We keep getting asked by colleges for a bench cell where students learn automation: a six-axis collaborative arm, two short belts, a PLC with a touch panel, and small workpieces to sort by metal or plastic on one belt and by colour on the other. Each order is for one college, about 40 cells a year in all, and the teacher wants to move sensors and stations around between courses. I'm aiming for 16,000 euros in parts and work.

The arm must carry 5 kg at the tool face, gripper included, and reach at least 800 mm from the shoulder axis, so that it can also serve a machine next to the bench. Every joint should manage 150°/s, and I want it to return to a point within 0.1 mm. Grippers fit ISO 9409-1-50-4-M6. No cables outside the arm, and our technician must be able to swap a joint without opening its gear. Belt speed is set by hand, up to 0.2 m/s. One red button stops arm, belts and sorting. The cell goes on a bench 1.25 m square that we may drill, and it must weigh under 100 kg for the delivery trolley. It stands indoors at 10 to 30 °C, in dust but no water. The room has 230 V and air at 5 bar. Our robot controller sits in its own cabinet and gives 48 V, CAN and two stop inputs.

We have CNC lathes and mills, saws, a press brake, welding and printers for filament and nylon powder. Outside we can get sheet cutting, moulding, forging, all the usual castings, profiles, gears, circuit boards, painting and anodising.

The designer's answer:

**What the shoulder has to hold**

The hardest case is the arm stretched level with 5 kg at the tool face. With 420 mm from shoulder to elbow, 410 to the wrist and 103 to the tool face, the reach is 933 mm. The load then asks 5 × 9.81 × 0.933 = 46 N m. I estimate another 79 N m for the bare arm, to be confirmed by weighing its links. The shoulder holds about 125 N m.

The elbow holds about 49 N m by the same estimate. At the wrist, the tool face lies 114 mm aside and 103 mm ahead, a lever of 154 mm. That makes 7.5 N m from the load and about 10 N m in all. Two joint sizes cover this: a large one for J1 to J3 and a small one for J4 to J6. The small one is rated at 38 N m, so it can't serve the elbow. Six tailored joints would save some weight but multiply the parts to draw, stock and set up for 40 arms a year.

**A gear without backlash**

A planetary gear with one arcminute of play moves the tool face by 933 × 0.00029 = 0.27 mm, which alone breaks the 0.1 mm target. I take strain wave sets at 100:1. A 3000 rpm motor then gives 30 rpm, or 180°/s. At 160:1 the same motor would give only 112°/s.

The large joint uses a size 25 set with a Ø85 ring, in housings of Ø102 and Ø108. A size 32 set is about 110 mm across and would push the housings to about Ø130, with more weight on every joint behind it. The price of size 25 is that 125 N m lies above its rated 87 N m, though within its mean limit of 140.

The large motor gives 1.7 N m, so the joint gives 1.7 × 100 × 0.77 = 131 N m. The torque has to come from the air gap. With a 45 mm bore and a 38 mm stack, 2πr²L at mid-gap is 118 cm³ and the shear is 14.4 kPa, inside the 15 kPa I allow a closed joint without a fan. A 25 mm stack would need 22 kPa. To keep the module short, the coil heads reach into grooves round both motor bearings.

The spring-applied brakes hold 200 N m at the large joints and 50 at the small ones. Crossed roller bearings of 50 × 80 × 13 and 35 × 60 × 10 take thrust and tipping in one row.

**Joints that come out whole**

Each joint is a module: main bearing, gear, motor, brake and encoders, built and run in on the bench. It enters its housing from the front on a pilot and two dowels. The next link is screwed to the output from inside, through the base's foot, a plugged port, the elbow's opening, the forearm's tube or the tool end. The gear stays shut when a joint is removed.

Gear case, seal ring, front plate and motor carrier are turned from 6061. Both bores of the gear case, for the bearing and for the gear ring's spigot, can be reached from the front, so one chucking can cut them. Output flange, clamp ring and rotor shaft are C45, because between them they carry threads, a seal land, the main bearing's clamping force and press fits.

The whole axis is hollow. A 48 V pair and a CAN pair run through a tube of 15 mm bore, or 10 mm in the small joints, and slit grommets make the harness twist only inside it. A drive board in every joint keeps the count at four cores; central drives would need three motor leads per joint plus brake and encoder wires through the same tube.

**Links that step aside**

The upper arm stands 137 mm beside J1's axis, and the forearm steps 137 mm back over it. The arm can fold without the forearm meeting the upper arm. Links in one plane would need a fork at the elbow, with a second bearing.

The base, five T-shaped housings, elbow, upper arm and forearm are sand cast in A356, with tube and barrel walls of about 5 mm, then milled at the joints. One shoulder housing from billet would start at 108 × 130 × 118 mm, or 4.5 kg, and go mostly to chips. Metal dies for nine shapes can't be spread over 40 arms a year. The caps are printed in PA12, each with an O-ring against dust. The elbow's cover has a rim only 3 mm wide, too narrow for a groove, so it sits on a bead of silicone that is cut for service.

**A light top with a hard spot under the arm**

Movable stations ask for T-slots, here at 40 mm pitch. A slotted solid plate 20 mm thick would weigh about 50 kg. Hollow 6063 slats weigh about 27 kg, and the difference decides whether the cell stays under 100 kg.

A hollow slat can't anchor the arm by itself. Six M8 bolts pass through steel sleeves into a 20 mm steel backing plate, which four M10 hold down from under the bench. J1's peak of 200 N m puts 186 N of shear on each M10. The same moment tipping across their 140 mm spacing puts 200 / 0.14 / 2 = 714 N on each of two.

**Two belts round a corner**

One sorting station, from the bin's post to the tail of its pusher, takes 368 mm of depth. Two in parallel before the arm, plus the 600 mm behind its axis, need 1336 mm, more than the bench. So one belt runs along the front and the other along the left side. Both pick-up points lie within 520 mm of J1's axis.

The belts are 70 mm wide for Ø40 discs. A 200 rpm gear motor on a Ø25 drum gives π × 0.025 × 200 / 60 = 0.26 m/s. A trimmer in each belt controller caps that at 0.2, and two knobs on the panel turn it down from there. Slots in the acrylic bearing plates tension the belt.

The room has air, so 10 mm cylinders do the sorting: 39 N at 5 bar and 80 mm of stroke, which carries a disc's centre about 15 mm past the front bed's edge. The inductive sensor looks down from 3 mm above the disc, against a range of 8.

Posts and beds are sawn profile, sensor holders and conveyor feet are bent stainless sheet, and bins, stops and panel are laser-cut acrylic. None needs tooling of its own, as long as the profiles come from a supplier's stock.

**Building and wiring it**

Slats, nuts and side rails go onto the backing plate first, then the shoulder with its base. The arm grows outward from there, and conveyors and posts follow. PLC, valves, relays and the 24 V supply for the controls are bought and clip onto rails; the belt motors' supply is screwed to the slots. The stop button works through a safety relay: two contacts go to the robot controller, one cuts the belts and one the valves.

**Check against the brief**

- 5 kg at the tool face: to be tested. The estimate gives 125 N m against 131, a margin of under 5 %, and a load centred well ahead of the tool face uses it up.
- Reach: met, 933 mm against 800.
- Joint speed: met, 180°/s against 150.
- Return within 0.1 mm: to be tested.
- Gripper face: met, with four M6 and a 6 mm pin hole on Ø50, a Ø63 spigot and a Ø31.5 bore.
- No outside cables: met. Harness life in the twisting axes is to be tested.
- Joint swap with the gear shut: met by layout.
- Belt speed: met by setting. Full turn would give 0.26 m/s, so the trimmer in each belt controller is set to 0.2 / 0.26 = 77 % of that, then corrected to 0.2 m/s on an empty belt, which runs fastest.
- Sorting by metal and colour: to be tested.
- Moving sensors and stations: met along each slot, with M6 screws in T-nuts. The side rails close the slots' ends, so a move to another slot needs nuts that go in from above, not in the model yet. Within 255 mm of J1's axis all must stay below the shoulder, which turns 98 mm above the table.
- One stop button: provided for arm and belts, to be tested. Sorting is still open: a 5/2 valve without current feeds one end of its pusher, which can move on. The air line needs a dump valve on the contact that cuts the valves, not in the model yet.
- Bench: met. The cell is 1081 × 1086 mm, and about 1110 each way with the leads over its edges, against 1250.
- Under 100 kg: to be tested on the scales, estimated at 90. The fence called for below isn't in this; it stands on the floor and must travel as a load of its own.
- Dust and 30 °C: to be tested, above all the elbow's cover, which has only its bead of silicone, and the large motor's winding.
- 230 V, 5 bar, 48 V and CAN: provided for, but open until the buyer confirms that the controller's 48 V supply can give peaks of up to 66 A.
- 16,000 euros: not costed, and the fence adds to it. A priced parts list has to settle this before release. Two joint sizes, sand patterns, printed caps, sawn profile and flat acrylic serve it.

One weak spot I can't accept: the shoulder passes only 2 to 3 mm above a sensor, two pushers and a post, and nothing keeps hands out while the arm runs. Safe use by students is so far missed. Before release the cell needs a fence round all that the arm can reach, with panel and buttons outside and a door that stops the cell as the red button does; its distance follows from the arm's stopping time, still to be measured, and its price comes on top. Its course past a machine next to the bench and the longer leads to panel and buttons have to be worked out too. The model doesn't have this fence with its door and outside controls.

Two others stay open. The joints have no hard stops; only the controller's limits protect the harness, so each joint needs a stop just past its range. Turning under load at full stretch shortens the large gear's life, to (87 / 125)³ = 34 % of the rated hours at equal speed. The hours have to be worked out for the courses' real cycle; if they are too few, the shoulder needs the size 32 set. The small motors reach their 38 N m only for a time: at 15 kPa they give about 24 without a pause, still over twice the wrist's load.

design.py (build123d, millimetres) builds the pieces and their assembly, and ends with product, the parts list, where each made piece names the folder of its shop programs. Its other words: bodies: what moves as one, the first standing still; joins: how the copies of a body hold; joints: a tree, each at 0 in the pose drawn; couples: gears, screws, belts and cables; cables: drawn only; order: each copy with the way it comes from, and how far; show: about six seconds of the product at work; stands: false if it is held, hung or bolted down; mounted: what a wall, door or bench holds; yearly: how many are made in a year; spec: the ratings, loads, sizes and flows of such a product; drives: what moves each axis; tools: tool points with their payload. Part 1 of 4:

FILE: design.py
"""Training cell: a six-axis 5 kg collaborative arm, two belt conveyors and their controls on a slotted table."""

from functools import cache
from math import acos, cos, radians, sin, sqrt, tan
from types import SimpleNamespace as Sizes
from typing import NamedTuple

from build123d import *


class Bolts(NamedTuple):
    """A circle of screws or pins: how many, on what diameter, their size and length, and the angle of the first."""

    count: int
    pcd: float
    d: float
    length: float
    phase: float = 0

    def at(self, z, from_below=False):
        return [Rot(0, 0, self.phase + 360 * k / self.count) * Pos(self.pcd / 2, 0, z) * Rot(180 * from_below, 0, 0) for k in range(self.count)]


# ---------------------------------------------------------------- standards and fits
PITCH = {3: 0.5, 4: 0.7, 5: 0.8, 6: 1.0, 8: 1.25, 10: 1.5, 12: 1.0, 16: 1.5, 18: 1.0, 24: 1.5}
CLEAR = {3: 3.4, 4: 4.5, 5: 5.5, 6: 6.6, 8: 9.0}
CAP_HEAD = {3: (5.5, 2.5), 4: (7, 3), 5: (8.5, 4), 6: (10, 5), 8: (13, 6)}  # ISO 4762: head, key
PILOT_PLAY = 0.04  # off the shaft of every pilot
SHRINK = 0.1  # off the stator's seat; half of it is left at 80 deg C
BEARING_FIT = 0.01  # a ball bearing's interference on its shaft, and its play in its seat
SEAL_FIT = 0.15  # a lip seal's oversize, ISO 6194
LEAD_IN = 0.5
EDGE = 0.3

# ---------------------------------------------------------------- the arm's axes
TABLE_Z = 40
UPPER_ARM = 420  # J2 to J3
FOREARM = 410  # J3 to J5
SEAM = 1  # gap at every turning seam
TURN, LEAN, FOLD = 4, 10, 20  # J1 from the front, J2 back from upright, forearm out from the upper arm
RATIO = 100

# ---------------------------------------------------------------- joint modules; z runs rearward from the housing's front face
HEAD_REBATE = 3.5
RACE_Z = 9  # front of the crossed roller bearing
CASE_Z, RECESS_DEPTH = 11, 17  # the gear case's flange
NIP = 0.15  # left under the seal ring and the clamp ring, so that both clamp a main bearing that is up to 0.12 under its width
SPOT_FACE = 2  # off the cast wall under the link screws' heads
CASE_THREAD = 7.3
PILOT_H = 3
SPIGOT_H = 2
BALL_W = 7
BALL_LIP = 4  # a bearing's shoulder, on the diameter
BALL_STEP = 3.5
FLAT = 0.8  # depth of the flats that drive the wave generator and the brake
PRELOAD = Sizes(room=1.2, t=0.3, nip=0.1)  # the spring washer behind the rear bearing
BUSH = Sizes(wall=0.8, lip=0.8, lead=2)
GROMMET = Sizes(front=8, rear=3, lip=1, slit=0.3)  # grip the harness at both ends of the wire tube
DISC_FLOAT = 0.5  # at each end of the brake disc's hub
GUIDE = Sizes(width=4, lip=0.8, wall=1.5, float=0.5, play=0.02)  # the bearing of the wire tube's rear end, in the encoder's hub
WINDING_H = 3.5
COIL_GROOVE = Sizes(hub=44, front_d=65.5, gap=1)  # the large motor's coil heads lie round its bearings, in a groove of the front plate and one of the carrier
CARRIER_FLANGE = 4
LEAD_HOLE_DEPTH = 6
BRAKE_H, BRAKE_THREAD = 18, 8
STANDOFF_H, STANDOFF_AF, STANDOFF_STUD = 10, 5, 6
SHORT_STANDOFF = Sizes(h=7, thread=5.2)  # under the large joints' encoder board
PCB_T = 1.6
BOARD_BORE, BOARD_HOLE = 16, 3.2
BUS_HOLE, MOTOR_HOLE, MOTOR_PITCH = 2.4, 1.8, 3.5  # for the pins of the bus and motor sockets
ENCODER_D, ENCODER_H, ENCODER_GAP, READ_GAP = 38, 5, 1, 0.6  # the heads read across 0.2 to 1
LIP_SEAL_W, TUBE_SEAL_W = 7, 3
CAN_D = 2.6  # the harness is this twisted pair between the two 48 V cores
AXIS_SOCKET = Sizes(length=16, width=14, height=8, entry=4.5)
LINK_SOCKET = (6.5, 14, 10)
MOTOR_AT, BRAKE_AT, ENCODER_AT = 120, 215, 262  # angles of the leads from the branch
BOARD_TURN = MOTOR_AT - 90  # the board is drawn with its motor socket at the top


def joint_sizes(**given):
    s = Sizes(**given)
    s.ball_seat, s.shaft_d, s.hub_bore = s.ball_od + BEARING_FIT, s.ball_id + BEARING_FIT, s.ball_id + PILOT_PLAY
    s.slide_d, s.code_seat = s.ball_id - PILOT_PLAY, s.ball_id - 2
    s.stator_seat = s.stator_od - SHRINK
    s.plate_d = s.case_d - 0.5
    s.race_end = RACE_Z + s.race_w
    s.cup_z = s.race_end + s.clamp_t
    s.ring_z = s.gear_end - s.ring_w
    s.shaft_z = s.gear_end - 4.5
    s.plate_end = s.gear_end + s.plate_t
    s.ball_z = s.gear_end + s.cam_hub
    s.ball_end = s.ball_z + BALL_W
    s.collar_z = s.ball_end + s.collar_gap
    s.stack_z = s.collar_z + s.collar_w
    s.stack_end = s.stack_z + s.stack
    s.front_groove_z, s.rear_groove_z = s.stack_z - WINDING_H - COIL_GROOVE.gap, s.stack_end + WINDING_H + COIL_GROOVE.gap
    s.floor_z = s.stack_end + s.floor_gap
    s.brake_z = s.floor_z + s.floor_t
    s.brake_end = s.brake_z + BRAKE_H
    s.encoder_z = s.brake_end + s.encoder_post
    s.board_z = s.encoder_z + PCB_T + STANDOFF_H
    s.top_z = s.board_z + PCB_T + STANDOFF_H
    s.guide_z = s.encoder_z + GUIDE.lip
    s.tube_end = s.guide_z + GUIDE.width + 4
    s.shaft_end = s.encoder_z - ENCODER_GAP
    s.code_z = s.shaft_end - ENCODER_H
    s.flats = (s.shaft_z, s.ball_z - 0.5), (s.floor_z + BALL_W + 1.5, s.code_z)
    s.brake_screws = Bolts(3, s.brake_pcd, 3, 25, 30)
    s.standoffs = Bolts(3, s.brake_pcd, 3, 8, 60)
    s.keep_screws = Bolts(4, s.case_screws.pcd, 3, 12, 180 / s.case_screws.count)
    s.case_dowels = Bolts(2, s.case_screws.pcd, 3, 8, s.dowel_phase)
    s.link_screws = s.out_screws._replace(length=s.link_screw)
    s.grip = s.bulkhead - SPOT_FACE
    return s


LARGE = joint_sizes(  # J1 to J3: size 25 gear, RB5013 main bearing, 6805 motor bearings, 6703 on the wire tube, 4 mm2 cores
    name="Large", recess_d=98, case_d=86, case_screws=Bolts(12, 91.5, 3, 20), dowel_phase=135, seal_id=60, seal_od=72,
    race_id=50, race_od=80, race_w=13, pilot_d=26, nose_d=24, tube_od=18, tube_id=15, guide_id=17, guide_od=23, bulkhead=16, link_screw=25, port=50,
    out_screws=Bolts(8, 36, 6, 20), dowel=Bolts(1, 51, 4, 10, 22.5), clamp_t=4, boss_d=48, boss_t=6, cup_d=62,
    ring_d=85, ring_w=10, spigot_d=67, ring_screws=Bolts(12, 75, 4, 25), ring_thread=11.5, ring_sink=4.5, gear_end=56,
    ball_id=25, ball_od=37, ball_mid=28.8, shaft_bore=20, stator_od=70, stator_id=45, stack=38, coil_d=63, coil_room=67.5, carrier_d=74,
    plate_t=9.5, cam_hub=3.5, collar_gap=0.5, collar_w=1, floor_gap=1, floor_t=11, encoder_post=SHORT_STANDOFF.h,
    carrier_screws=Bolts(4, 80, 3, 10, 45), brake_d=72, brake_pcd=64, board_d=88, socket_r=40.5, lead_d=2.7, lead_hole=12,
    core_d=3.4, core_pitch=3.4, core_bend=10.5, axis_socket_x=25.5)
SMALL = joint_sizes(  # J4 to J6: size 17 gear, RB3510 main bearing, 6804 motor bearings, 6701 on the wire tube, 1.5 mm2 cores
    name="Small", recess_d=79, case_d=66, case_screws=Bolts(8, 72, 3, 20), dowel_phase=157.5, seal_id=42, seal_od=55,
    race_id=35, race_od=60, race_w=10, pilot_d=19, nose_d=17, tube_od=14, tube_id=10, guide_id=12, guide_od=18, bulkhead=14, link_screw=20, port=35,
    out_screws=Bolts(8, 26, 4, 16), dowel=Bolts(1, 36, 3, 8, 22.5), clamp_t=3, boss_d=34, boss_t=4, cup_d=43,
    ring_d=60, ring_w=8, spigot_d=48, ring_screws=Bolts(12, 54, 3, 20), ring_thread=8, ring_sink=5.5, gear_end=45,
    ball_id=20, ball_od=32, ball_mid=23.8, shaft_bore=15.5, stator_od=50, stator_id=31, stack=14, coil_d=44, coil_room=47, carrier_d=54,
    plate_t=12, cam_hub=5, collar_gap=3, collar_w=3, floor_gap=7, floor_t=12, encoder_post=STANDOFF_H,
    carrier_screws=Bolts(4, 60, 3, 10, 45), brake_d=54, brake_pcd=46, board_d=74, socket_r=32.5, lead_d=1.6, lead_hole=8,
    core_d=2.2, core_pitch=2.8, core_bend=8, axis_socket_x=18)

# ---------------------------------------------------------------- castings and covers
WALL = 5
NECK_END, NECK_RUN = 32, 8  # the thick front of a housing, which takes the gear case
REGISTER_STEP, REGISTER_DEPTH = 7, 6  # the seat of a cap's lip
FLANGE_T, FLANGE_SINK, FLANGE_THREAD = 8, 10, 10  # a link's flange lies sunk in the branch
LINK_DOWEL = Sizes(d=4, length=10)  # clocks a link's flange
COLLAR = (5, 3.2, 8)  # at a flange's root: over the tube's diameter, straight height, whole height
# Barrel and length; the branch's place on it, diameter and reach; the harness's bend into the branch (radius, offset).
J1 = Sizes(joint=LARGE, d=108, length=118, at=60, branch=107, reach=76, screws=None, bend=(26, 4))
J2 = Sizes(joint=LARGE, d=108, length=118, at=60, branch=100, reach=76, screws=Bolts(8, 82, 5, 16, 22.5), opening=64, bend=(17, 14))
J3 = Sizes(joint=LARGE, d=102, length=116, at=58, branch=88, reach=70, screws=Bolts(8, 70, 5, 16, 22.5), opening=56, bend=(17, 15))
J5 = Sizes(joint=SMALL, d=90, length=100, at=45, branch=86, reach=70, screws=Bolts(8, 66, 4, 16, 22.5), opening=50, bend=(18, 15))
J6 = Sizes(joint=SMALL, d=90, length=100, at=54, branch=89, reach=68, screws=None, bend=(24, 3))
BRANCH_RIM, COVER_THREAD = 3, 7.5
CAP = Sizes(wall=3, edge=4, crown=5.8, lip_play=0.4, lip_wall=2.4, cord=1.5, squeeze=0.18, boss_d=10, sink=3.2)
PRY_NOTCH = Sizes(width=8, depth=2, height=1.5)  # two in each cap's rim, for a screwdriver
PLUG = Sizes(t=0.8, lap=3, skirt=1.6, depth=3, play=0.4)  # closes the driver's way to the link screws, opposite a branch
BASE = Sizes(d=164, rim=14, height=91, waist=(130, 52), wall=7, pocket=16, boss=30, socket_z=40, socket_thread=24, bolts=Bolts(6, 140, 8, 50))
UPPER_TUBE = Sizes(length=UPPER_ARM - J2.reach - J3.reach + 2 * FLANGE_SINK, root=66, tip=54)
ELBOW = Sizes(leg=122, reach=78, mouth=86, throat=6, knee=96, outer_r=62, cover_offset=4, lug_d=9, lug_depth=12, screw_at=(44, 31), screw_floor=4)
FORE_TUBE = Sizes(length=FOREARM - ELBOW.leg - SEAM - J5.reach + FLANGE_SINK, band=12, flare_end=28, root=64, tip=50)
# The tool face is ISO 9409-1-50-4-M6.
TOOL = Sizes(length=41, edge=3, spigot_d=63, spigot_h=7, bore=31.5, bore_depth=7, screws=Bolts(4, 50, 6, 8, 45), pin=Bolts(1, 50, 6, 7))
TOOL_ROOM = Sizes(d=66, floor=SMALL.grip, rim_d=82, rim_t=8, pilot_h=2, screws=Bolts(6, 74, 3, 12), sink=3.2, thread=8, dowel=Bolts(1, 74, 3, 8, 30))
TOOL_SOCKET = Sizes(thread=12, z=22, turn=-90, seat_d=18, seat_r=44, length=10)  # on the side that faces the arm
TOOL_BOARD = Sizes(d=60, z=TOOL_ROOM.floor + STANDOFF_H, posts=Bolts(3, 50, 3, 6, 90), socket_r=19)

# ---------------------------------------------------------------- table; x and y count from J1's axis, heights from the table top
SLOT = Sizes(pitch=40, mouth=8.2, lip=3, width=16, depth=9, wall=2.5, port_depth=14.5)  # 40-series profile, slot 8
PROFILE, PROFILE_BORE, END_CAP_T = 40, 6.8, 3
TABLE = Sizes(left=-480, length=1000, front=-480, slat=200, slats=5, strip=80, t=20, tap_depth=18, screw_sink=10, screw_bore=12)
TABLE.mid_x, TABLE.depth = TABLE.left + TABLE.length / 2, TABLE.slats * TABLE.slat + TABLE.strip
SLAT_Y = [TABLE.front + TABLE.slat * (k + 0.5) for k in range(TABLE.slats)]
STRIP_Y, RAIL_Y = TABLE.front + TABLE.depth - TABLE.strip / 2, TABLE.front + TABLE.depth / 2
RAIL_X = (TABLE.left - PROFILE / 2, TABLE.left + TABLE.length + PROFILE / 2)
BACKING = Sizes(x=180, y=600, corner=10, anchor=10, anchors=(140, 520))  # steel plate under three slats; four M10 from under the bench hold it down
BASE_SLEEVE = Sizes(d=15, bore=8.5, length=25, seat=15.1, nip=0.2)  # DIN 179; dowels the base to the hollow slat and ends short, so that the slat is clamped
T_NUT = Sizes(length=16, width=15, thick=5, bar=60, bar_pitch=44)
SLOT_COVER = Sizes(x=-168, y=-420, length=274, t=1, depth=4.4, barb=0.5)
WASHER, LOCK_WASHER = (12, 6.4, 1.6), (11, 6.4, 1)  # ISO 7089 and DIN 6798, M6
SLOT_SCREWS = (8, 10, 12, 14, 18, 20)
BRACKET = Sizes(leg=32, width=28, wall=4, rib=3, hole=18)
SHORT_POST, TALL_POST = 92, 130
POSTS = {
    "front stop": (-385, -420, SHORT_POST, 0), "front bin": (-105, -460, SHORT_POST, 0), "bridge": (-145, -220, SHORT_POST, 180), "corner": (-440, -180, SHORT_POST, 0),
    "side bin": (RAIL_X[0], 120, SHORT_POST, -90), "rear left": (-432, 300, SHORT_POST, 180), "front entry": (178, -220, TALL_POST, 0), "side entry": (-258, -180, TALL_POST, 0),
    "colour": (-280, 60, TALL_POST, 0), "side stop": (-264, 300, TALL_POST, 0)}

# ---------------------------------------------------------------- conveyors; x runs from the drive drum to the idler
SHEET = Sizes(t=2, radius=2)
BELT = Sizes(centres=680, width=70, t=1.5, top=80)
BED = Sizes(width=80, t=20, gap=17)
BED.level = BELT.top - BELT.t - BED.t / 2
DRUM = Sizes(d=25, width=74, neck=12, journal=8, end=62, drive_end=74, crown=(0.5, 18))  # the crown's drop on the diameter and its run, which keep the belt in the middle
DRUM.level = BELT.top - BELT.t - DRUM.d / 2
END_PLATE = Sizes(t=8, head=54, length=98, bar=20, bore=14, slots_at=62, slot=12)
KFL = Sizes(pitch=37, screw=4, hole=5, ear=11, boss=27, flange=4.5, height=11, ring=13)  # KFL08 flange bearing
FOOT = Sizes(at=((240, 1), (520, 1), (520, -1)), length=110, toe=6, heel=34, neck=36, head=64, head_h=18)  # places along the bed, and sides
STOP = Sizes(at=128, width=24, t=5, level=84, notch=8)
HOOD = Sizes(at=300, width=36, top=110, reach=80)
GEAR_MOTOR = Sizes(d=28, length=70, shaft=6, shaft_length=16, boss=12, screws=22, spacer=36, plate_t=3, coupling=(16, 24), set_screw=4)
CONVEYORS = ((-494, -320, 0), (-358, 500, -90))  # drive drum, and heading
GUARD = Sizes(x=-340, y=562, width=90, height=80, t=10, screw=5)

# ---------------------------------------------------------------- sensors, pushers, bins and nests
SENSOR_LEVEL = 87
SENSOR = Sizes(thread=18, nut=24, nut_h=4, front=29, rear=44)
HOLDER = Sizes(tail=12, face=18, height=40, axis=25, width=28, rise=0)  # the pusher's
SENSOR_HOLDER = Sizes(**vars(HOLDER) | {"rise": 4})  # its sensor stands so much above its screw
NEST_HOLDER = Sizes(**vars(HOLDER) | {"face": 54, "height": 33, "axis": 18})  # level with a workpiece in the nest; its screw lies behind the sensor
BRIDGE = Sizes(tab=-15, left=19, right=100, bottom=73, tab_top=95, top=108, reach=100, pusher=33, sensor=(41, 68), spacer=12)  # from its screw on the post
PUSHER = Sizes(level=87, d=17, barrel=12.5, length=130, thread=12, nose=10, rod=4, stroke=80, pad=(40, 12, 8), rest=15, port=8, fitting=(8, 12), switch=(7, 20, 8))
COLOUR = Sizes(level=116, arm=(112, 16), box=(32, 22, 28), at=88, screws=20)
BIN = Sizes(width=94, depth=76, high=80, low=66, t=4, ledge=18, slope_end=40, screw=71)
NEST = Sizes(x=409, y=70, length=188, width=92, t=10, corner=5, pocket=42, pocket_depth=3, pitch=76, screws=160, slot_y=60, sensor_y=-60)
WORKPIECE = Sizes(d=40, h=15, edge=1)
METAL_WORKPIECES, PLASTIC_WORKPIECES = ((163, 88), (220, 89), (173, -7), (215, -12)), ((169, 38), (215, 35))

# ---------------------------------------------------------------- controls
BOX = Sizes(y=-440, depth=72, split=26, height=50, wall=2.5, floor=4, post=9, sink=3.5, hole=22)
BOXES = {"Stop": (34, 68, (0,)), "Start": (119, 98, (-17, 17))}  # x, width, buttons
PANEL = Sizes(x=352, y=-457, slope=55, width=268, height=240, foot=4, t=5, screws_y=(66, 222), controls_y=52, leg=228, slot_y=-420)
HMI = Sizes(width=188, height=136, bezel=6, cut=(176, 124), depth=34, y=148, screen=(154, 86), groove=(0.8, 0.4, -56))  # 7 inch
KNOBS_X, LAMPS_X, TEACH_X, TOGGLE_X = (-66, -26), (48, 66), 18, 82
CONTROL_THREAD = 8
DUCT = Sizes(width=40, height=45, wall=2, pitch=28, slot=(8, 24), long=728, long_y=230, short=420, short_x=310, short_y=(300, 580), screws=150)
DIN = Sizes(width=35, hat=27, height=7.5, t=1, short=170, long=440, screws=60, barb=0.6, arm=(1.2, 10))  # EN 60715 top hat rail
DIN_RAILS = {"front rail": (360, 220, 0), "rear rail": (210, 460, 0), "side rail": (478, 440, 90), "panel rail": (420, -220, 0)}
RAIL_GEAR = {  # rail, places along it, width, and the half outline (y, height) above the rail
    "Relay socket": ([("front rail", -22), ("front rail", 2), ("rear rail", 76), ("rear rail", 100)], 23, [(36, 16), (26, 16), (26, 24), (0, 24)]),
    "Terminal row": ([("front rail", -44)], 16, [(24, 20), (14, 32), (0, 32)]),
    "Rail socket": ([("front rail", 40)], 46, [(40, 28), (24, 28), (24, 46), (0, 46)]),
    "PLC": ([("rear rail", -140)], 120, [(46, 52), (30, 52), (30, 72), (0, 72)]),
    "Valve block": ([("rear rail", -12)], 62, [(48, 22), (34, 22), (34, 50), (0, 50)]),
    "Breaker": ([("rear rail", 44)], 36, [(41, 42), (22, 42), (22, 62), (0, 62)]),
    "Rail supply": ([("rear rail", 138)], 32, [(62, 90), (0, 90)]),
    "Terminal strip": ([("rear rail", 188)], 60, [(30, 18), (18, 34), (0, 34)]),
    "Earth terminal": ([("rear rail", -61)], 10, [(24, 20), (14, 32), (0, 32)]),
    "Panel terminals": ([("panel rail", 50)], 62, [(30, 18), (18, 34), (0, 34)]),  # this and the next two stand behind the panel
    "Safety relay": ([("panel rail", 4)], 22.5, [(45, 50), (30, 50), (30, 80), (0, 80)]),
    "Belt controller": ([("panel rail", -66), ("panel rail", -28)], 36, [(40, 26), (26, 26), (26, 50), (0, 50)]),
    "Breakout board": ([("side rail", -43), ("side rail", 43)], 82, [(38, 12), (32, 12), (32, 26), (22, 26), (22, 12), (0, 12)])}
HUB = Sizes(length=140, body=100, width=30, height=20, screws=60, port=10, pitch=20)
HUBS = {"front hub": (-120, -300, 0), "side hub": (-358, 120, 90)}
TIE_MOUNT = Sizes(size=26, t=1.5, saddle=(10, 10, 4.5), at=((-203, -60), (-195, 55)))
SUPPLY = Sizes(x=281, y=-280, size=(98, 100, 38))
ROUTER = Sizes(x=208, y=172, size=(96, 96, 25), antenna=(9, 135))
LUG = Sizes(d=11, t=1, neck=8, length=16, barrel=5, at=((463, 180, 90), (275, -180, -90)))  # DIN 46234, on the earth studs
STRIP = Sizes(x=483, y=240, size=(68, 60, 35), screws=((-24, -20), (-24, 20)), floor=4)


# ================================================================ shared features
class Round(float):
    """Marks a corner of a profile as a radius; a plain number there is a chamfer."""


def outline(points):
    """A face in XY through (x, y) or (x, y, corner)."""
    ends = []
    for k, (x, y, *corner) in enumerate(points):
        here = Vector(x, y)
        if not corner:
            ends.append((here, None, here))
            continue
        back, on = ((Vector(*p[:2]) - here).normalized() for p in (points[k - 1], points[(k + 1) % len(points)]))
        size, half = corner[0], radians(back.get_angle(on)) / 2
        if isinstance(size, Round):
            ends.append((here + back * (size / tan(half)), here + (back + on).normalized() * (size / sin(half) - size), here + on * (size / tan(half))))
        else:
            ends.append((here + back * size, None, here + on * size))
    edges = []
    for (first, middle, last), following in zip(ends, ends[1:] + ends[:1]):
        if middle is not None:
            edges.append(Edge.make_three_point_arc(first, middle, last))
        elif (last - first).length > 1e-6:
            edges.append(Edge.make_line(first, last))
        if (following[0] - last).length > 1e-6:
            edges.append(Edge.make_line(last, following[0]))
    return Face(Wire(edges))


def half_section(*points):
    """The face to revolve about Z, through (diameter, z) or (diameter, z, corner)."""
    return Plane.XZ * outline([(d / 2, *rest) for d, *rest in points])


def spun(*points):
    return Solid.revolve(half_section(*points), 360, Axis.Z)


def ring(outer, inner, z0, z1, edge=None):
    """The half section of a plain ring."""
    corner = (edge,) if edge else ()
    return half_section((inner, z0, *corner), (outer, z0, *corner), (outer, z1, *corner), (inner, z1, *corner))


def plain_hole(d, depth):
    """Holes start at z = 0 and run down."""
    return Solid.make_cylinder(d / 2, depth, Plane((0, 0, -depth)))


def drilled_hole(d, depth):
    return spun((0, 0), (d, 0), (d, -depth), (0, -depth - 0.3 * d))


def tapped_hole(d, depth):
    """A blind thread, drilled three pitches deeper."""
    core, end = d - PITCH[d], depth + 3 * PITCH[d]
    return spun((0, 0), (d, 0), (d, -depth), (core, -depth), (core, -end), (0, -end - 0.3 * core))


def mouth(d, depth):
    """A bore with its lead-in."""
    return spun((0, 0), (d + 2 * LEAD_IN, 0), (d, -LEAD_IN), (d, -depth), (0, -depth))


def cut(tool, places):
    with Locations(*places):
        add(tool, mode=Mode.SUBTRACT)


def hexagon(across_flats, z0, z1):
    corner = across_flats / sqrt(3)
    return Solid.extrude(Pos(0, 0, z0) * outline([(corner * cos(radians(a)), corner * sin(radians(a))) for a in range(30, 390, 60)]), (0, 0, z1 - z0))


def block(x0, x1, y0, y1, z0, z1):
    return Solid.make_box(x1 - x0, y1 - y0, z1 - z0, Plane((x0, y0, z0)))


def facing(origin, z_dir, x_dir):
    return Location(Plane(origin=origin, x_dir=x_dir, z_dir=z_dir))


FLIP = Rot(180, 0, 0)
LOW = (Align.CENTER, Align.CENTER, Align.MIN)


# ================================================================ standard parts
@cache
def cap_screw(d, length):
    """ISO 4762."""
    head, key = CAP_HEAD[d]
    with BuildPart() as p:
        revolve(half_section((0, -length), (d, -length, 0.12 * min(d, 5)), (d, 0), (head, 0), (head, d, 0.1 * d), (0, d)), Axis.Z)
        add(hexagon(key, 0.45 * d, d), mode=Mode.SUBTRACT)
    return p.part


def dowel(pin):
    """ISO 2338."""
    with BuildPart() as p:
        revolve(half_section((0, 0), (pin.d, 0, 0.1 * pin.d), (pin.d, pin.length, 0.1 * pin.d), (0, pin.length)), Axis.Z)
    return p.part


def plain_ring(outer, inner, width, edge=None):
    with BuildPart() as p:
        revolve(ring(outer, inner, 0, width, edge), Axis.Z)
    return p.part


def make_standoff(height=STANDOFF_H, tapped=STANDOFF_STUD + 1):
    with BuildPart() as p:
        add(hexagon(STANDOFF_AF, 0, height))
        add(plain_hole(3, STANDOFF_STUD))
        cut(plain_hole(3, tapped), [Pos(0, 0, height)])
    return p.part


# ================================================================ joint module: turned pieces
def gear_case(s):
    """Seats the main bearing and the rigid ring."""
    flange, body = s.recess_d - 0.2, s.case_d - PILOT_PLAY
    with BuildPart() as p:
        revolve(half_section((s.race_od, CASE_Z, LEAD_IN), (flange, CASE_Z, EDGE), (flange, RECESS_DEPTH, EDGE), (body, RECESS_DEPTH), (body, s.ring_z, LEAD_IN),
                             (s.spigot_d, s.ring_z, LEAD_IN), (s.spigot_d, s.race_end), (s.race_od, s.race_end)), Axis.Z)
        cut(plain_hole(CLEAR[3], RECESS_DEPTH - CASE_Z), s.case_screws.at(RECESS_DEPTH))
        cut(plain_hole(3, RECESS_DEPTH - CASE_Z), s.keep_screws.at(RECESS_DEPTH) + s.case_dowels.at(RECESS_DEPTH))
        cut(tapped_hole(s.ring_screws.d, s.ring_thread), s.ring_screws.at(s.ring_z))
    return p.part


def seal_ring(s):
    """Clamps the main bearing's outer race and carries the lip seal."""
    flange, boss = s.recess_d - 0.2, s.case_screws.pcd - 7
    with BuildPart() as p:
        revolve(half_section((s.seal_od, 0, LEAD_IN), (boss, 0, EDGE), (boss, HEAD_REBATE), (flange, HEAD_REBATE, EDGE), (flange, CASE_Z - NIP, EDGE),
                             (s.race_od, CASE_Z - NIP, LEAD_IN), (s.race_od, RACE_Z), (s.seal_od, RACE_Z)), Axis.Z)
        cut(plain_hole(CLEAR[3], CASE_Z - HEAD_REBATE), s.case_screws.at(CASE_Z) + s.keep_screws.at(CASE_Z))
    return p.part


def output_flange(s):
    """Pilot for the next link, seal land, seat of the inner race and nose for the flexible cup; its threads take the cup's screws from behind and the link's from the front."""
    pilot, nose, socket = s.pilot_d - PILOT_PLAY, s.nose_d - PILOT_PLAY, s.tube_od + PILOT_PLAY
    front, rear = -SEAM - PILOT_H, s.cup_z + s.boss_t - 1
    with BuildPart() as p:
        revolve(half_section((s.tube_id, front, LEAD_IN), (pilot, front, LEAD_IN), (pilot, -SEAM), (s.seal_id, -SEAM, LEAD_IN), (s.seal_id, RACE_Z, EDGE), (s.race_id, RACE_Z),
                             (s.race_id, s.race_end - NIP, LEAD_IN), (nose, s.race_end - NIP), (nose, rear, LEAD_IN), (socket, rear, EDGE), (socket, RACE_Z), (s.tube_id, RACE_Z)), Axis.Z)
        cut(plain_hole(s.out_screws.d, s.race_end + SEAM), s.out_screws.at(s.race_end))
        cut(drilled_hole(s.dowel.d, s.dowel.length / 2 + 1.5), s.dowel.at(-SEAM, from_below=True))
    return p.part


def clamp_ring(s):
    """Holds the inner race, under the flexible cup's boss."""
    with BuildPart() as p:
        revolve(half_section((s.nose_d, s.race_end, LEAD_IN), (s.seal_id, s.race_end, EDGE), (s.seal_id, s.cup_z, EDGE), (s.nose_d, s.cup_z, EDGE)), Axis.Z)
        cut(plain_hole(CLEAR[s.out_screws.d], s.clamp_t), s.out_screws.at(s.cup_z))
    return p.part


def wire_tube(s):
    """Shields the harness from the rotor and brings the output's angle to the rear, where it runs in a bearing; hard chromed under the tube seal."""
    journal, step = s.guide_id - GUIDE.play, s.guide_z - GUIDE.float
    with BuildPart() as p:
        revolve(half_section((s.tube_id, RACE_Z), (s.tube_od, RACE_Z, LEAD_IN), (s.tube_od, step - (s.tube_od - journal) / 2), (journal, step), (journal, s.tube_end, EDGE), (s.tube_id, s.tube_end, EDGE)), Axis.Z)
    return p.part


def flat(s, z0, z1, play=0):
    """What a flat takes off the rotor shaft; with play, the land in a hub's bore that lies on it."""
    return block(s.ball_id / 2 - FLAT + play, s.ball_id / 2 + 1, -s.ball_id / 4, s.ball_id / 4, z0, z1)


def rotor_shaft(s):
    """Only the bearings' seats are at press size; the rear bearing slides over the rest, and the code ring has a shoulder of its own."""
    seat, collar, end, relief = s.ball_id + BALL_STEP, s.ball_id + 2 * BALL_STEP, s.shaft_end, s.floor_z + BALL_W
    with BuildPart() as p:
        revolve(half_section((s.shaft_bore, s.shaft_z), (s.shaft_d, s.shaft_z, LEAD_IN), (s.shaft_d, s.ball_end), (seat, s.ball_end), (seat, s.collar_z), (collar, s.collar_z, EDGE),
                             (collar, s.stack_z, EDGE), (seat, s.stack_z), (seat, s.floor_z, LEAD_IN), (s.shaft_d, s.floor_z), (s.shaft_d, relief), (s.slide_d, relief + 1),
                             (s.slide_d, s.code_z, EDGE), (s.code_seat, s.code_z), (s.code_seat, end, LEAD_IN), (s.shaft_bore, end)), Axis.Z)
        for ends in s.flats:
            add(flat(s, *ends), mode=Mode.SUBTRACT)
    return p.part


def front_plate(s):
    """Closes the gear room and carries the front motor bearing."""
    spigot, top, lip, seat = s.stator_seat - PILOT_PLAY, s.plate_end + SPIGOT_H, s.ball_od - BALL_LIP, s.ball_z
    recess = s.gear_end + SPIGOT_H + 0.5
    with BuildPart() as p:
        revolve(half_section((s.spigot_d, s.gear_end, LEAD_IN), (s.plate_d, s.gear_end, EDGE), (s.plate_d, s.plate_end, EDGE), (spigot, s.plate_end), (spigot, top, LEAD_IN),
                             (s.ball_seat, top, LEAD_IN), (s.ball_seat, seat), (lip, seat), (lip, recess), (s.spigot_d, recess)), Axis.Z)
        if s is LARGE:
            revolve(ring(COIL_GROOVE.front_d, COIL_GROOVE.hub, s.front_groove_z, top), Axis.Z, mode=Mode.SUBTRACT)
        cut(plain_hole(CLEAR[s.ring_screws.d], s.plate_t), s.ring_screws.at(s.plate_end))
        cut(plain_hole(CAP_HEAD[s.ring_screws.d][0] + 0.5, s.ring_sink + SPIGOT_H), s.ring_screws.at(top))
        cut(plain_hole(s.carrier_screws.d, s.plate_t), s.carrier_screws.at(s.plate_end))
    return p.part


def lead_hole_place(s):
    return Rot(0, 0, MOTOR_AT) * facing((s.carrier_d / 2, 0, s.stack_end + (4 if s is LARGE else 3)), (1, 0, 0), (0, 0, 1))


def motor_carrier(s):
    """Takes the stator; its floor carries the brake, and the rear bearing, which comes in cold from behind."""
    flange, room = s.plate_end + CARRIER_FLANGE, s.coil_room
    with BuildPart() as p:
        revolve(half_section((s.stator_seat, s.plate_end, LEAD_IN), (s.plate_d, s.plate_end, EDGE), (s.plate_d, flange, EDGE), (s.carrier_d, flange), (s.carrier_d, s.brake_z, LEAD_IN),
                             (s.ball_seat, s.brake_z, LEAD_IN), (s.ball_seat, s.floor_z, LEAD_IN), (room, s.floor_z), (room, s.stack_end), (s.stator_seat, s.stack_end)), Axis.Z)
        cut(plain_hole(CLEAR[3], CARRIER_FLANGE), s.carrier_screws.at(flange))
        if s is LARGE:
            revolve(ring(room, COIL_GROOVE.hub, s.floor_z, s.rear_groove_z), Axis.Z, mode=Mode.SUBTRACT)
        cut(tapped_hole(3, BRAKE_THREAD), s.brake_screws.at(s.brake_z))
        cut(drilled_hole(s.lead_hole, LEAD_HOLE_DEPTH), [lead_hole_place(s)])
    return p.part


def board_holes(s):
    return [Rot(0, 0, -BOARD_TURN) * spot for spot in s.standoffs.at(PCB_T)]


def bus_pins(s):
    """Plus and minus of the axis socket and of the link socket."""
    pins = (s.axis_socket_x + 9, 2.5), (s.axis_socket_x + 9, -2.5), (s.socket_r, 4.5), (s.socket_r, -0.5)
    return [Rot(0, 0, -BOARD_TURN) * Pos(x, y, PCB_T) for x, y in pins]


def motor_pins(s):
    return [Pos(k * MOTOR_PITCH, s.socket_r, PCB_T) for k in (-1, 0, 1)]


def drive_board(s):
    """The servo drive, drawn bare: its six-MOSFET bridge, gate drivers, shunts, controller, CAN transceiver, regulators and brake switch are placed on it by machine."""
    with BuildPart() as p:
        Cylinder(s.board_d / 2, PCB_T, align=LOW)
        cut(plain_hole(BOARD_BORE, PCB_T), [Pos(0, 0, PCB_T)])
        cut(plain_hole(BOARD_HOLE, PCB_T), board_holes(s))
        cut(plain_hole(BUS_HOLE, PCB_T), bus_pins(s))
        cut(plain_hole(MOTOR_HOLE, PCB_T), motor_pins(s))
    return p.part


def make_large_gear_case():
    return gear_case(LARGE)


def make_small_gear_case():
    return gear_case(SMALL)


def make_large_seal_ring():
    return seal_ring(LARGE)


def make_small_seal_ring():
    return seal_ring(SMALL)


def make_large_output_flange():
    return output_flange(LARGE)


def make_small_output_flange():
    return output_flange(SMALL)


def make_large_clamp_ring():
    return clamp_ring(LARGE)


def make_small_clamp_ring():
    return clamp_ring(SMALL)


def make_large_wire_tube():
    return wire_tube(LARGE)


def make_small_wire_tube():
    return wire_tube(SMALL)


def make_large_rotor_shaft():
    return rotor_shaft(LARGE)


def make_small_rotor_shaft():
    return rotor_shaft(SMALL)


def make_large_front_plate():
    return front_plate(LARGE)


def make_small_front_plate():
    return front_plate(SMALL)


def make_large_motor_carrier():
    return motor_carrier(LARGE)


def make_small_motor_carrier():
    return motor_carrier(SMALL)


def make_large_drive_board():
    return drive_board(LARGE)


def make_small_drive_board():
    return drive_board(SMALL)


# ================================================================ joint module: bought units
def race(s, inner):
    """One ring of the crossed roller bearing; the rollers are drawn as a rib on the inner one."""
    mean, middle, roller = (s.race_id + s.race_od) / 2, RACE_Z + s.race_w / 2, 0.27 * s.race_w + (0 if inner else 0.1)
    seat, lip = (s.race_id, mean - 3) if inner else (s.race_od, mean + 3)
    track = [(lip, middle - roller + 1.5), (mean, middle - roller), (mean + 2 * roller, middle), (mean, middle + roller), (lip, middle + roller - 1.5)]
    with BuildPart() as p:
        revolve(half_section((seat, s.race_end, LEAD_IN), (seat, RACE_Z, LEAD_IN), (lip, RACE_Z), *(track if inner else track[::2]), (lip, s.race_end)), Axis.Z)
    return p.part


def ball_ring(s, inner):
    """One ring of a motor bearing; the balls are drawn as a rib on the inner one."""
    seat, lip, rib = (s.ball_id, s.ball_mid, 1.5) if inner else (s.ball_od, s.ball_mid + 0.2, 1.5 - 0.05)
    track = [(lip, BALL_W / 2 - rib), (lip + 2 * rib, BALL_W / 2), (lip, BALL_W / 2 + rib)]
    with BuildPart() as p:
        revolve(half_section((seat, BALL_W, EDGE), (seat, 0, EDGE), (lip, 0, EDGE), *track, (lip, BALL_W, EDGE)), Axis.Z)
    return p.part


def guide_ring(s, inner):
    """One ring of the wire tube's bearing, drawn like a motor bearing's."""
    mean, rib = (s.guide_id + s.guide_od) / 2 - 0.8, 0.8 if inner else 0.75
    seat, lip, w = (s.guide_id, mean, GUIDE.width) if inner else (s.guide_od, mean + 0.2, GUIDE.width)
    with BuildPart() as p:
        revolve(half_section((seat, w, 0.2), (seat, 0, 0.2), (lip, 0, 0.2), (lip, w / 2 - rib), (lip + 2 * rib, w / 2), (lip, w / 2 + rib), (lip, w, 0.2)), Axis.Z)
    return p.part


def lip_seal(outer, inner, width):
    """DIN 3760 form A, its open side toward +z."""
    with BuildPart() as p:
        revolve(half_section((inner + 1, 0), (outer + SEAL_FIT, 0, EDGE), (outer + SEAL_FIT, width, LEAD_IN), (outer - 2, width), (outer - 2, 1.2), (inner + 2.4, 1.2), (inner + 2.4, 0.8 * width), (inner, 0.8 * width), (inner, 0.6 * width)), Axis.Z)
    return p.part


def spring_washer(s):
    """Bowed; its crest presses on the rear bearing's outer ring, and its ends on the brake's spigot."""
    w, r = PRELOAD, s.ball_od / 2 - 0.2
    with BuildPart() as p:
        with BuildSketch(Plane.XZ):
            with BuildLine():
                low, high = (ThreePointArc((-r, w.room + w.nip - w.t + z), (0, z - w.nip), (r, w.room + w.nip - w.t + z)) for z in (0, w.t))
                Line(low @ 0, high @ 0)
                Line(low @ 1, high @ 1)
            make_face()
        extrude(amount=r, both=True)
        revolve(ring(2 * r - 0.1, s.ball_od - BALL_LIP - 1, -1, w.room + 1), Axis.Z, mode=Mode.INTERSECT)
    return p.part


def cable_bush(hole, length):
    """A ribbed push-in bush; the wall's face is z = 0. Its ribs are drawn as an oversize."""
    outer, bore, lip = hole + SEAL_FIT, hole - 2 * BUSH.wall, hole + 2
    with BuildPart() as p:
        revolve(half_section((bore, -length, EDGE), (outer, -length, EDGE), (outer, 0), (lip, 0), (lip, BUSH.lip), (bore, BUSH.lip, Round(0.6))), Axis.Z)
    return p.part


def grommet(s, hole, length):
    """Slit, so that it goes round the threaded harness; pushed home, it grips the three cores. The wall's face is z = 0."""
    g = GROMMET
    with BuildPart() as p:
        revolve(half_section((0, -length), (hole + SEAL_FIT, -length, EDGE), (hole + SEAL_FIT, 0), (hole + 2, 0), (hole + 2, g.lip, EDGE), (0, g.lip)), Axis.Z)
        for y, d in ((-s.core_pitch, s.core_d), (0, CAN_D), (s.core_pitch, s.core_d)):
            cut(plain_hole(d, length + g.lip), [Pos(0, y, g.lip)])
        add(block(-g.slit / 2, g.slit / 2, -s.core_pitch, hole, -length, g.lip), mode=Mode.SUBTRACT)
    return p.part


def flexspline(s):
    """The teeth of the strain wave set aren't drawn."""
    web = s.cup_z + 1
    with BuildPart() as p:
        revolve(half_section((s.nose_d, s.cup_z, EDGE), (s.boss_d, s.cup_z), (s.boss_d, web), (s.cup_d, web), (s.cup_d, s.gear_end), (s.cup_d - 1, s.gear_end), (s.cup_d - 1, web + 0.6),
                             (s.boss_d, web + 0.6), (s.boss_d, s.cup_z + s.boss_t), (s.nose_d, s.cup_z + s.boss_t)), Axis.Z)
        cut(plain_hole(CLEAR[s.out_screws.d], s.boss_t), s.out_screws.at(s.cup_z + s.boss_t))
    return p.part


def circular_spline(s):
    spigot, bore = s.spigot_d - PILOT_PLAY, s.cup_d + 0.2
    with BuildPart() as p:
        revolve(half_section((bore, s.ring_z - SPIGOT_H), (spigot, s.ring_z - SPIGOT_H, LEAD_IN), (spigot, s.ring_z), (s.ring_d, s.ring_z, EDGE), (s.ring_d, s.gear_end, EDGE),
                             (spigot, s.gear_end), (spigot, s.gear_end + SPIGOT_H, LEAD_IN), (bore, s.gear_end + SPIGOT_H)), Axis.Z)
        cut(plain_hole(CLEAR[s.ring_screws.d], s.ring_w), s.ring_screws.at(s.gear_end))
    return p.part


def wave_generator(s):
    """The cam in its thin ball bearing; its hub reaches back to the front motor bearing."""
    bore, hub, outside, hub_end = s.hub_bore, s.ball_id + BALL_STEP, s.cup_d - 1.1, s.ball_z
    with BuildPart() as p:
        revolve(half_section((bore, s.ring_z, EDGE), (outside, s.ring_z, LEAD_IN), (outside, s.gear_end, EDGE), (hub, s.gear_end), (hub, hub_end), (bore, hub_end, LEAD_IN)), Axis.Z)
        for z in (s.ring_z, s.gear_end - 1.5):
            revolve(ring(outside - 3, outside - 9, z, z + 1.5), Axis.Z, mode=Mode.SUBTRACT)
        add(flat(s, s.shaft_z, s.flats[0][1] - 0.5, PILOT_PLAY) & Solid.make_cylinder(hub / 2 - 0.5, hub_end))
    return p.part


def stator(s):
    """The stack, and the heads of its twelve coils."""
    inside, outside = s.stator_id / 2 + 1, s.coil_d / 2
    with BuildPart() as p:
        revolve(ring(s.stator_od, s.stator_id, s.stack_z, s.stack_end, LEAD_IN), Axis.Z)
        coil = outline([(inside, -0.2 * inside), (outside, -0.2 * outside), (outside, 0.2 * outside), (inside, 0.2 * inside)])
        with Locations((0, 0, s.stack_z - WINDING_H)), PolarLocations(0, 12):
            add(Solid.extrude(coil, (0, 0, s.stack + 2 * WINDING_H)))
    return p.part


def rotor(s):
    """The yoke with its ten magnets."""
    with BuildPart() as p:
        revolve(half_section((s.ball_id + BALL_STEP + PILOT_PLAY, s.stack_z, LEAD_IN), (s.stator_id - 1, s.stack_z), (s.stator_id - 1, s.stack_end), (s.ball_id + BALL_STEP + PILOT_PLAY, s.stack_end)), Axis.Z)
        with Locations((0, 0, s.stack_z)), PolarLocations(s.stator_id / 2 - 0.5, 10):
            Box(3, 1.2, s.stack, align=LOW, mode=Mode.SUBTRACT)
    return p.part


def brake(s):
    """Coil body, armature and cover plate of the spring-applied brake; its spigot centres in the rear bearing's seat."""
    bore, pilot, room, nose = s.ball_id + 5, s.ball_od - PILOT_PLAY, s.brake_pcd - 7, s.floor_z + BALL_W + PRELOAD.room
    with BuildPart() as p:
        revolve(half_section((bore, nose), (pilot, nose, EDGE), (pilot, s.brake_z), (s.brake_d, s.brake_z, LEAD_IN), (s.brake_d, s.brake_end, LEAD_IN),
                             (bore, s.brake_end), (bore, s.brake_z + 5.1), (room, s.brake_z + 5.1), (room, s.brake_z + 2.4), (bore, s.brake_z + 2.4)), Axis.Z)
        cut(plain_hole(CLEAR[3], BRAKE_H), s.brake_screws.at(s.brake_end))
        cut(plain_hole(3, STANDOFF_STUD + 2), s.standoffs.at(s.brake_end))
    return p.part


def brake_disc(s):
    """Its hub slides on the shaft's flat, clear of the rear bearing and of the code ring."""
    bore, hub, disc, start, end = s.ball_id, s.ball_id + BALL_STEP, s.brake_pcd - 8, s.floor_z + BALL_W + DISC_FLOAT, s.code_z - DISC_FLOAT
    with BuildPart() as p:
        revolve(half_section((bore, start, EDGE), (hub, start), (hub, s.brake_z + 2.5), (disc, s.brake_z + 2.5), (disc, s.brake_z + 5), (hub, s.brake_z + 5),
                             (hub, end), (bore, end)), Axis.Z)
        add(flat(s, s.flats[1][0] + 2 * DISC_FLOAT, end, PILOT_PLAY) & Solid.make_cylinder(hub / 2 - 0.5, end))
    return p.part


def motor_encoder_ring(s):
    """A magnetic code ring on its hub; the code faces the board."""
    bore, hub = s.code_seat + PILOT_PLAY, s.ball_id + BALL_STEP
    with BuildPart() as p:
        revolve(half_section((bore, s.code_z, EDGE), (hub, s.code_z), (hub, s.code_z + 2), (ENCODER_D, s.code_z + 2), (ENCODER_D, s.shaft_end), (bore, s.shaft_end, EDGE)), Axis.Z)
    return p.part


def output_encoder_ring(s):
    """Its nose stops on the inner ring of the bearing in the board's hub, which so sets the gap to the read heads."""
    bore, nose, face, skirt = s.guide_id, s.guide_z + GUIDE.width, s.encoder_z + PCB_T + ENCODER_GAP, s.guide_od + 2 * GUIDE.wall + 1
    with BuildPart() as p:
        revolve(half_section((bore, nose, EDGE), (bore + 2, nose), (bore + 2, nose + 0.5), (skirt, nose + 0.5), (skirt, face), (ENCODER_D, face), (ENCODER_D, face + ENCODER_H),
                             (bore + 5, face + ENCODER_H), (bore + 5, s.tube_end), (bore, s.tube_end)), Axis.Z)
    return p.part


def encoder_board(s):
    """Two opposed read heads on each face, and a steel hub for the wire tube's bearing."""
    seat, hub, top = s.guide_od + BEARING_FIT, s.guide_od + 2 * GUIDE.wall, GUIDE.lip + GUIDE.width
    with BuildPart() as p:
        revolve(half_section((s.guide_od - 2, 0), (s.brake_pcd + 8, 0), (s.brake_pcd + 8, PCB_T), (hub, PCB_T), (hub, top), (seat, top, EDGE), (seat, GUIDE.lip), (s.guide_od - 2, GUIDE.lip)), Axis.Z)
        with Locations((0, 0, PCB_T / 2)), PolarLocations(ENCODER_D / 2 - 3, 2, 90):
            Box(4, 6, PCB_T + 2 * (ENCODER_GAP - READ_GAP))
        cut(plain_hole(BOARD_HOLE, PCB_T), s.standoffs.at(PCB_T))
    return p.part


def plug_and_socket(across, along, height):
    """A keyed board socket with its plug in it, standing on z = 0."""
    with BuildPart() as p:
        Box(across, along, 0.6 * height, align=LOW)
        Box(across - 1, along - 1, height, align=LOW)
        with Locations((across / 2 - 0.5, along / 2 - 0.5, 0)):
            Box(1.6, 1.6, height, align=LOW, mode=Mode.SUBTRACT)
    return p.part

def side_socket(length, width, height):
    """A side-entry board socket with its plug; the lead leaves toward -x."""
    with BuildPart() as p:
        add(block(0.4 * length, length, -width / 2, width / 2, 0, height))
        add(block(0, 0.4 * length, 0.5 - width / 2, width / 2 - 0.5, 0.5, height - 0.3))
    return p.part


# ================================================================ castings
def branch_face(h, sunk=0):
    return facing((h.reach - sunk, 0, h.at), (1, 0, 0), (0, 0, 1))


def flange_d(h):
    return h.branch - 2 * BRANCH_RIM


def link_dowel(h):
    """Its place on a flange's face, between two screws."""
    return Pos(0, h.screws.pcd / 2, 0)


def link_dowel_hole():
    return drilled_hole(LINK_DOWEL.d, LINK_DOWEL.length / 2 + 1)


def machine_front(s):
    """The recess, pilot, screw circle and dowel holes that take a joint module."""
    add(spun((0, 0), (s.recess_d + 2 * LEAD_IN, 0), (s.recess_d, LEAD_IN), (s.recess_d, RECESS_DEPTH), (s.case_d + 2 * LEAD_IN, RECESS_DEPTH), (s.case_d, RECESS_DEPTH + LEAD_IN),
             (s.case_d, NECK_END + 1), (0, NECK_END + 1)), mode=Mode.SUBTRACT)
    cut(tapped_hole(s.case_screws.d, CASE_THREAD), s.case_screws.at(RECESS_DEPTH, from_below=True))
    cut(drilled_hole(s.case_dowels.d, s.case_dowels.length / 2 + 1), s.case_dowels.at(RECESS_DEPTH, from_below=True))


def machine_output_face(s, face, way_in):
    """The pilot, which is the harness's way too, the screw circle and the dowel hole that take an output flange; the screws' seat is faced from behind, over the length way_in."""
    cut(mouth(s.pilot_d, s.bulkhead + 1), [face])
    cut(plain_hole(s.port, way_in), [face * Pos(0, 0, -s.grip)])
    cut(plain_hole(CLEAR[s.link_screws.d], s.grip), [face * spot for spot in s.link_screws.at(0)])
    cut(drilled_hole(s.dowel.d, s.dowel.length / 2 + 2), [face * spot for spot in s.dowel.at(0)])


def tee_body(h):
    return Solid.make_cylinder(h.d / 2, h.length).fuse(Solid.make_cylinder(h.branch / 2, h.reach, Plane((0, 0, h.at), x_dir=(0, 0, 1), z_dir=(1, 0, 0))))


def neck(s, bore, run, stock):
    """The thick front of a housing, and its cone out to the bore."""
    cored = s.case_d - 2 * stock
    return [(0, 0), (cored, 0), (cored, NECK_END - run * 2 * stock / (bore - s.case_d)), (bore, NECK_END + run)]


def tee_room(h, stock=0):
    """The cored room; stock is left in the neck."""
    s, bore = h.joint, h.d - 2 * WALL
    barrel = spun(*neck(s, bore, NECK_RUN, stock), (bore, h.length), (0, h.length))
    floor, side = h.reach - s.bulkhead - (FLANGE_SINK if h.screws else 0), min(h.branch - 14, bore - 4)
    branch = facing((0, 0, h.at), (1, 0, 0), (0, 0, 1)) * spun((0, 0), (side, 0), (side, floor, Round(4)), (0, floor))
    room = barrel.fuse(branch & block(0, h.reach, -h.d, h.d, NECK_END + NECK_RUN + 1, h.length))
    return room.fuse(branch_face(h) * plain_hole(h.opening, h.reach)) if h.screws else room


def tee_housing(h):
    s = h.joint
    with BuildPart() as p:
        add(tee_body(h))
        add(tee_room(h), mode=Mode.SUBTRACT)
        machine_front(s)
        cut(mouth(h.d - REGISTER_STEP, REGISTER_DEPTH), [Pos(0, 0, h.length)])
        if h.screws:
            cut(mouth(flange_d(h), FLANGE_SINK), [branch_face(h)])
            cut(tapped_hole(h.screws.d, FLANGE_THREAD), [branch_face(h, FLANGE_SINK) * spot for spot in h.screws.at(0)])
            cut(link_dowel_hole(), [branch_face(h, FLANGE_SINK) * link_dowel(h)])
        else:
            machine_output_face(s, branch_face(h), h.reach + h.d / 2)
    return p.part


def make_j1_housing():
    return tee_housing(J1)


def make_j2_housing():
    return tee_housing(J2)


def make_j3_housing():
    return tee_housing(J3)


def make_j5_housing():
    return tee_housing(J5)


def make_j6_housing():
    return tee_housing(J6)


def port_plug(h):
    """Stands on the housing's axis; its lip follows the barrel, and its skirt lies in the port."""
    radius, port, mouth_place = h.d / 2, h.joint.port - PLUG.play, facing((-h.d / 2 - PLUG.t, 0, h.at), (-1, 0, 0), (0, 0, 1))
    with BuildPart() as p:
        revolve(ring(h.d + 2 * PLUG.t, h.d - 2 * PLUG.depth, 0, h.length), Axis.Z)
        add(mouth_place * plain_hole(port + 2 * PLUG.lap, radius), mode=Mode.INTERSECT)
        outside_skirt = Solid.make_cylinder(radius, h.length).cut(mouth_place * plain_hole(port, radius))
        inside_skirt = Solid.make_cylinder(radius - PLUG.t, h.length) & mouth_place * plain_hole(port - 2 * PLUG.skirt, radius)
        add([outside_skirt, inside_skirt], mode=Mode.SUBTRACT)
    return p.part


def make_shoulder_plug():
    return port_plug(J1)


def make_wrist_plug():
    return port_plug(J6)


SLEEVE_SINK = BASE_SLEEVE.length + BASE_SLEEVE.nip - TABLE.t


def base_skin():
    """The flare, from the rim up to J1's diameter."""
    b = BASE
    return [(b.d - 1, b.rim, Round(3)), (*b.waist, Round(200)), (J1.d, b.height)]


def base_room():
    """The hollow under the flare, between the six bolt bosses."""
    b, roof = BASE, BASE.height - LARGE.bulkhead
    room = spun((0, 0), (b.d - 2 * b.wall - 2, 0), (b.d - 2 * b.wall - 4, b.rim - 3), (b.waist[0] - 2 * b.wall, b.waist[1] - 2), (J1.d - 2 * b.wall + 8, roof, Round(5)), (0, roof))
    return room.cut(*(spot * Solid.make_cone(b.boss / 2 - 2, b.boss / 2 + 1, roof + 1) for spot in b.bolts.at(0)))


def base_socket_place():
    """Square to the flare, at the rear."""
    b = BASE
    slope = Vector(0, b.waist[1] - b.rim, (b.d - 1 - b.waist[0]) / 2).normalized()
    return facing((0, (b.d - 1) / 2 - (b.socket_z - b.rim) * slope.Z / slope.Y + 0.4, b.socket_z), slope, (1, 0, 0))


def make_base():
    b = BASE
    with BuildPart() as p:
        revolve(half_section((0, 0), (b.d, 0), *base_skin(), (0, b.height)), Axis.Z)
        add(base_room(), mode=Mode.SUBTRACT)
        with BuildSketch(Plane.XY.offset(b.rim)), PolarLocations(b.bolts.pcd / 2 + b.pocket, b.bolts.count):
            SlotCenterToCenter(2 * b.pocket, b.pocket)
        extrude(amount=b.height, mode=Mode.SUBTRACT)
        cut(plain_hole(CLEAR[b.bolts.d], b.rim), b.bolts.at(b.rim))
        cut(plain_hole(BASE_SLEEVE.seat, SLEEVE_SINK), b.bolts.at(0, from_below=True))
        machine_output_face(LARGE, Pos(0, 0, b.height), b.height)
        cut(plain_hole(b.socket_thread, 14), [base_socket_place() * Pos(0, 0, 1)])
    return p.part


def collar(tube, z, way):
    """From a flange's back face up to its tube."""
    over, straight, height = COLLAR
    return [(tube + over, z), (tube + over, z + way * straight), (tube, z + way * height)]


def upper_arm_skin():
    t = UPPER_TUBE
    return collar(t.root, FLANGE_T, 1) + collar(t.tip, t.length - FLANGE_T, -1)[::-1]


UPPER_DOWELS = [link_dowel(J2) * FLIP, Pos(0, 0, UPPER_TUBE.length) * Rot(0, 0, 180) * link_dowel(J3)]
FORE_DOWEL = Pos(0, 0, FORE_TUBE.length) * link_dowel(J5)


def make_upper_arm():
    t, low, high = UPPER_TUBE, flange_d(J2) - 2 * PILOT_PLAY, flange_d(J3) - 2 * PILOT_PLAY
    with BuildPart() as p:
        revolve(half_section((t.root - 2 * WALL, 0), (low, 0, LEAD_IN), (low, FLANGE_T), *upper_arm_skin(), (high, t.length - FLANGE_T), (high, t.length, LEAD_IN), (t.tip - 2 * WALL, t.length)), Axis.Z)
        cut(plain_hole(CLEAR[J2.screws.d], FLANGE_T), J2.screws.at(FLANGE_T))
        cut(plain_hole(CLEAR[J3.screws.d], FLANGE_T), J3.screws.at(t.length))
        cut(link_dowel_hole(), UPPER_DOWELS)
    return p.part


def forearm_skin():
    t = FORE_TUBE
    return [(ELBOW.mouth, t.band, Round(6)), (t.root, t.flare_end, Round(25)), *collar(t.tip, t.length - FLANGE_T, -1)[::-1]]


def forearm_room():
    t, floor = FORE_TUBE, SMALL.bulkhead
    return [(0, floor), (t.root - 2 * WALL, floor, Round(4)), (t.root - 2 * WALL, t.flare_end + 10), (t.tip - 2 * WALL, t.length), (0, t.length)]


def make_forearm():
    t, flange = FORE_TUBE, flange_d(J5) - 2 * PILOT_PLAY
    with BuildPart() as p:
        revolve(half_section((0, 0), (ELBOW.mouth, 0), *forearm_skin(), (flange, t.length - FLANGE_T), (flange, t.length, LEAD_IN), (0, t.length)), Axis.Z)
        revolve(half_section(*forearm_room()), Axis.Z, mode=Mode.SUBTRACT)
        machine_output_face(SMALL, FLIP, t.length)
        cut(plain_hole(CLEAR[J5.screws.d], FLANGE_T), J5.screws.at(t.length))
        cut(link_dowel_hole(), [FORE_DOWEL])
    return p.part


# The elbow stands on J4's axis; J3's axis crosses it at z = ELBOW.leg and runs along +x.
ELBOW_FACE = facing((ELBOW.reach, 0, ELBOW.leg), (1, 0, 0), (0, 0, -1))
COVER_PLANE = Pos(0, 0, ELBOW.leg) * Rot(0, -45, 0) * Pos(0, 0, ELBOW.cover_offset)
COVER_SCREWS = [COVER_PLANE * Pos(a * ELBOW.screw_at[0], b * ELBOW.screw_at[1], 0) for a in (-1, 1) for b in (-1, 1)]
KNEE_Z = ELBOW.leg - J3.d / 2 - ELBOW.throat  # where the leg ends and the bend begins
BEND_X = ELBOW.knee / 2 + ELBOW.throat  # where the bend ends and the barrel begins


def oval(centre, a, b):
    """An ellipse on the half axes a and b, in four quarters."""
    corners = [a, a + b, b, b - a, -a, -a - b, -b, a - b, a]
    return Wire([Edge.make_bezier(*(centre + v for v in corners[k:k + 3]), weights=[1, sqrt(0.5), 1]) for k in range(0, 8, 2)])


@cache
def elbow_bend(wall=0):
    """Ellipses that fan out about the throat, from the leg round to the barrel."""
    e, radius = ELBOW, J3.d / 2
    middle = Vector(BEND_X + radius - e.outer_r, e.leg + radius - e.outer_r - KNEE_Z)  # of the outer round, from the throat's centre
    sections = []
    for k in range(13):
        c, s = cos(radians(7.5 * k)), sin(radians(7.5 * k))
        along, aside = middle.X * c + middle.Y * s, middle.X * s - middle.Y * c
        if s * middle.X < c * middle.Y * (middle.X / (middle.X + e.outer_r)):
            far = (BEND_X + e.knee / 2 + (radius - e.knee / 2) * s / c * (middle.X + e.outer_r) / middle.Y - wall) / c
        elif c * (middle.Y + e.outer_r) < s * middle.X:
            far = (middle.Y + e.outer_r - wall) / s
        else:
            far = along + sqrt((e.outer_r - wall) ** 2 - aside ** 2)
        near, half = e.throat + wall, e.knee / 2 + (radius - e.knee / 2) * sin(radians(min(15 * k, 90))) ** 2 - wall
        ray = Vector(-c, 0, s)
        centre = Vector(BEND_X, 0, KNEE_Z) + ray * (far + near) / 2
        sections.append(oval(centre, ray * (near - far) / 2, Vector(0, half, 0)))
    return Solid.make_loft(sections)


@cache
def elbow_body():
    e = ELBOW
    return elbow_bend().fuse(Solid.make_cone(e.mouth / 2, e.knee / 2, KNEE_Z), ELBOW_FACE * plain_hole(J3.d, e.reach - BEND_X), tol=1e-3)


@cache
def elbow_room(stock=0):
    """The cored room, less the four lugs for the cover."""
    e = ELBOW
    leg = spun(*neck(SMALL, e.knee - 2 * WALL - 4, NECK_RUN + 4, stock), (e.knee - 2 * WALL, KNEE_Z), (0, KNEE_Z))
    barrel = ELBOW_FACE * Pos(0, 0, -LARGE.bulkhead) * plain_hole(J3.d - 2 * WALL, e.reach - BEND_X - LARGE.bulkhead)
    return elbow_bend(WALL).fuse(leg, barrel, tol=1e-3).cut(*cover_lugs(-e.lug_depth, e.lug_depth))


def cover_lugs(z0, z1):
    r, lugs = ELBOW.lug_d / 2, []
    for k, spot in enumerate(COVER_SCREWS):
        lug = outline([(-r, -r, Round(r)), (r, -r, Round(r)), (r, 25), (-r, 25)])
        lugs.append(spot * Rot(0, 0, 0 if k % 2 else 180) * Solid.extrude(Pos(0, 0, z0) * lug, (0, 0, z1 - z0)))
    return lugs


def make_elbow():
    with BuildPart() as p:
        add(elbow_body())
        add(elbow_room(), mode=Mode.SUBTRACT)
        split(bisect_by=Plane(COVER_PLANE), keep=Keep.BOTTOM)
        machine_front(SMALL)
        machine_output_face(LARGE, ELBOW_FACE, ELBOW.reach + J3.d / 2)
        cut(tapped_hole(3, COVER_THREAD), COVER_SCREWS)
    return p.part
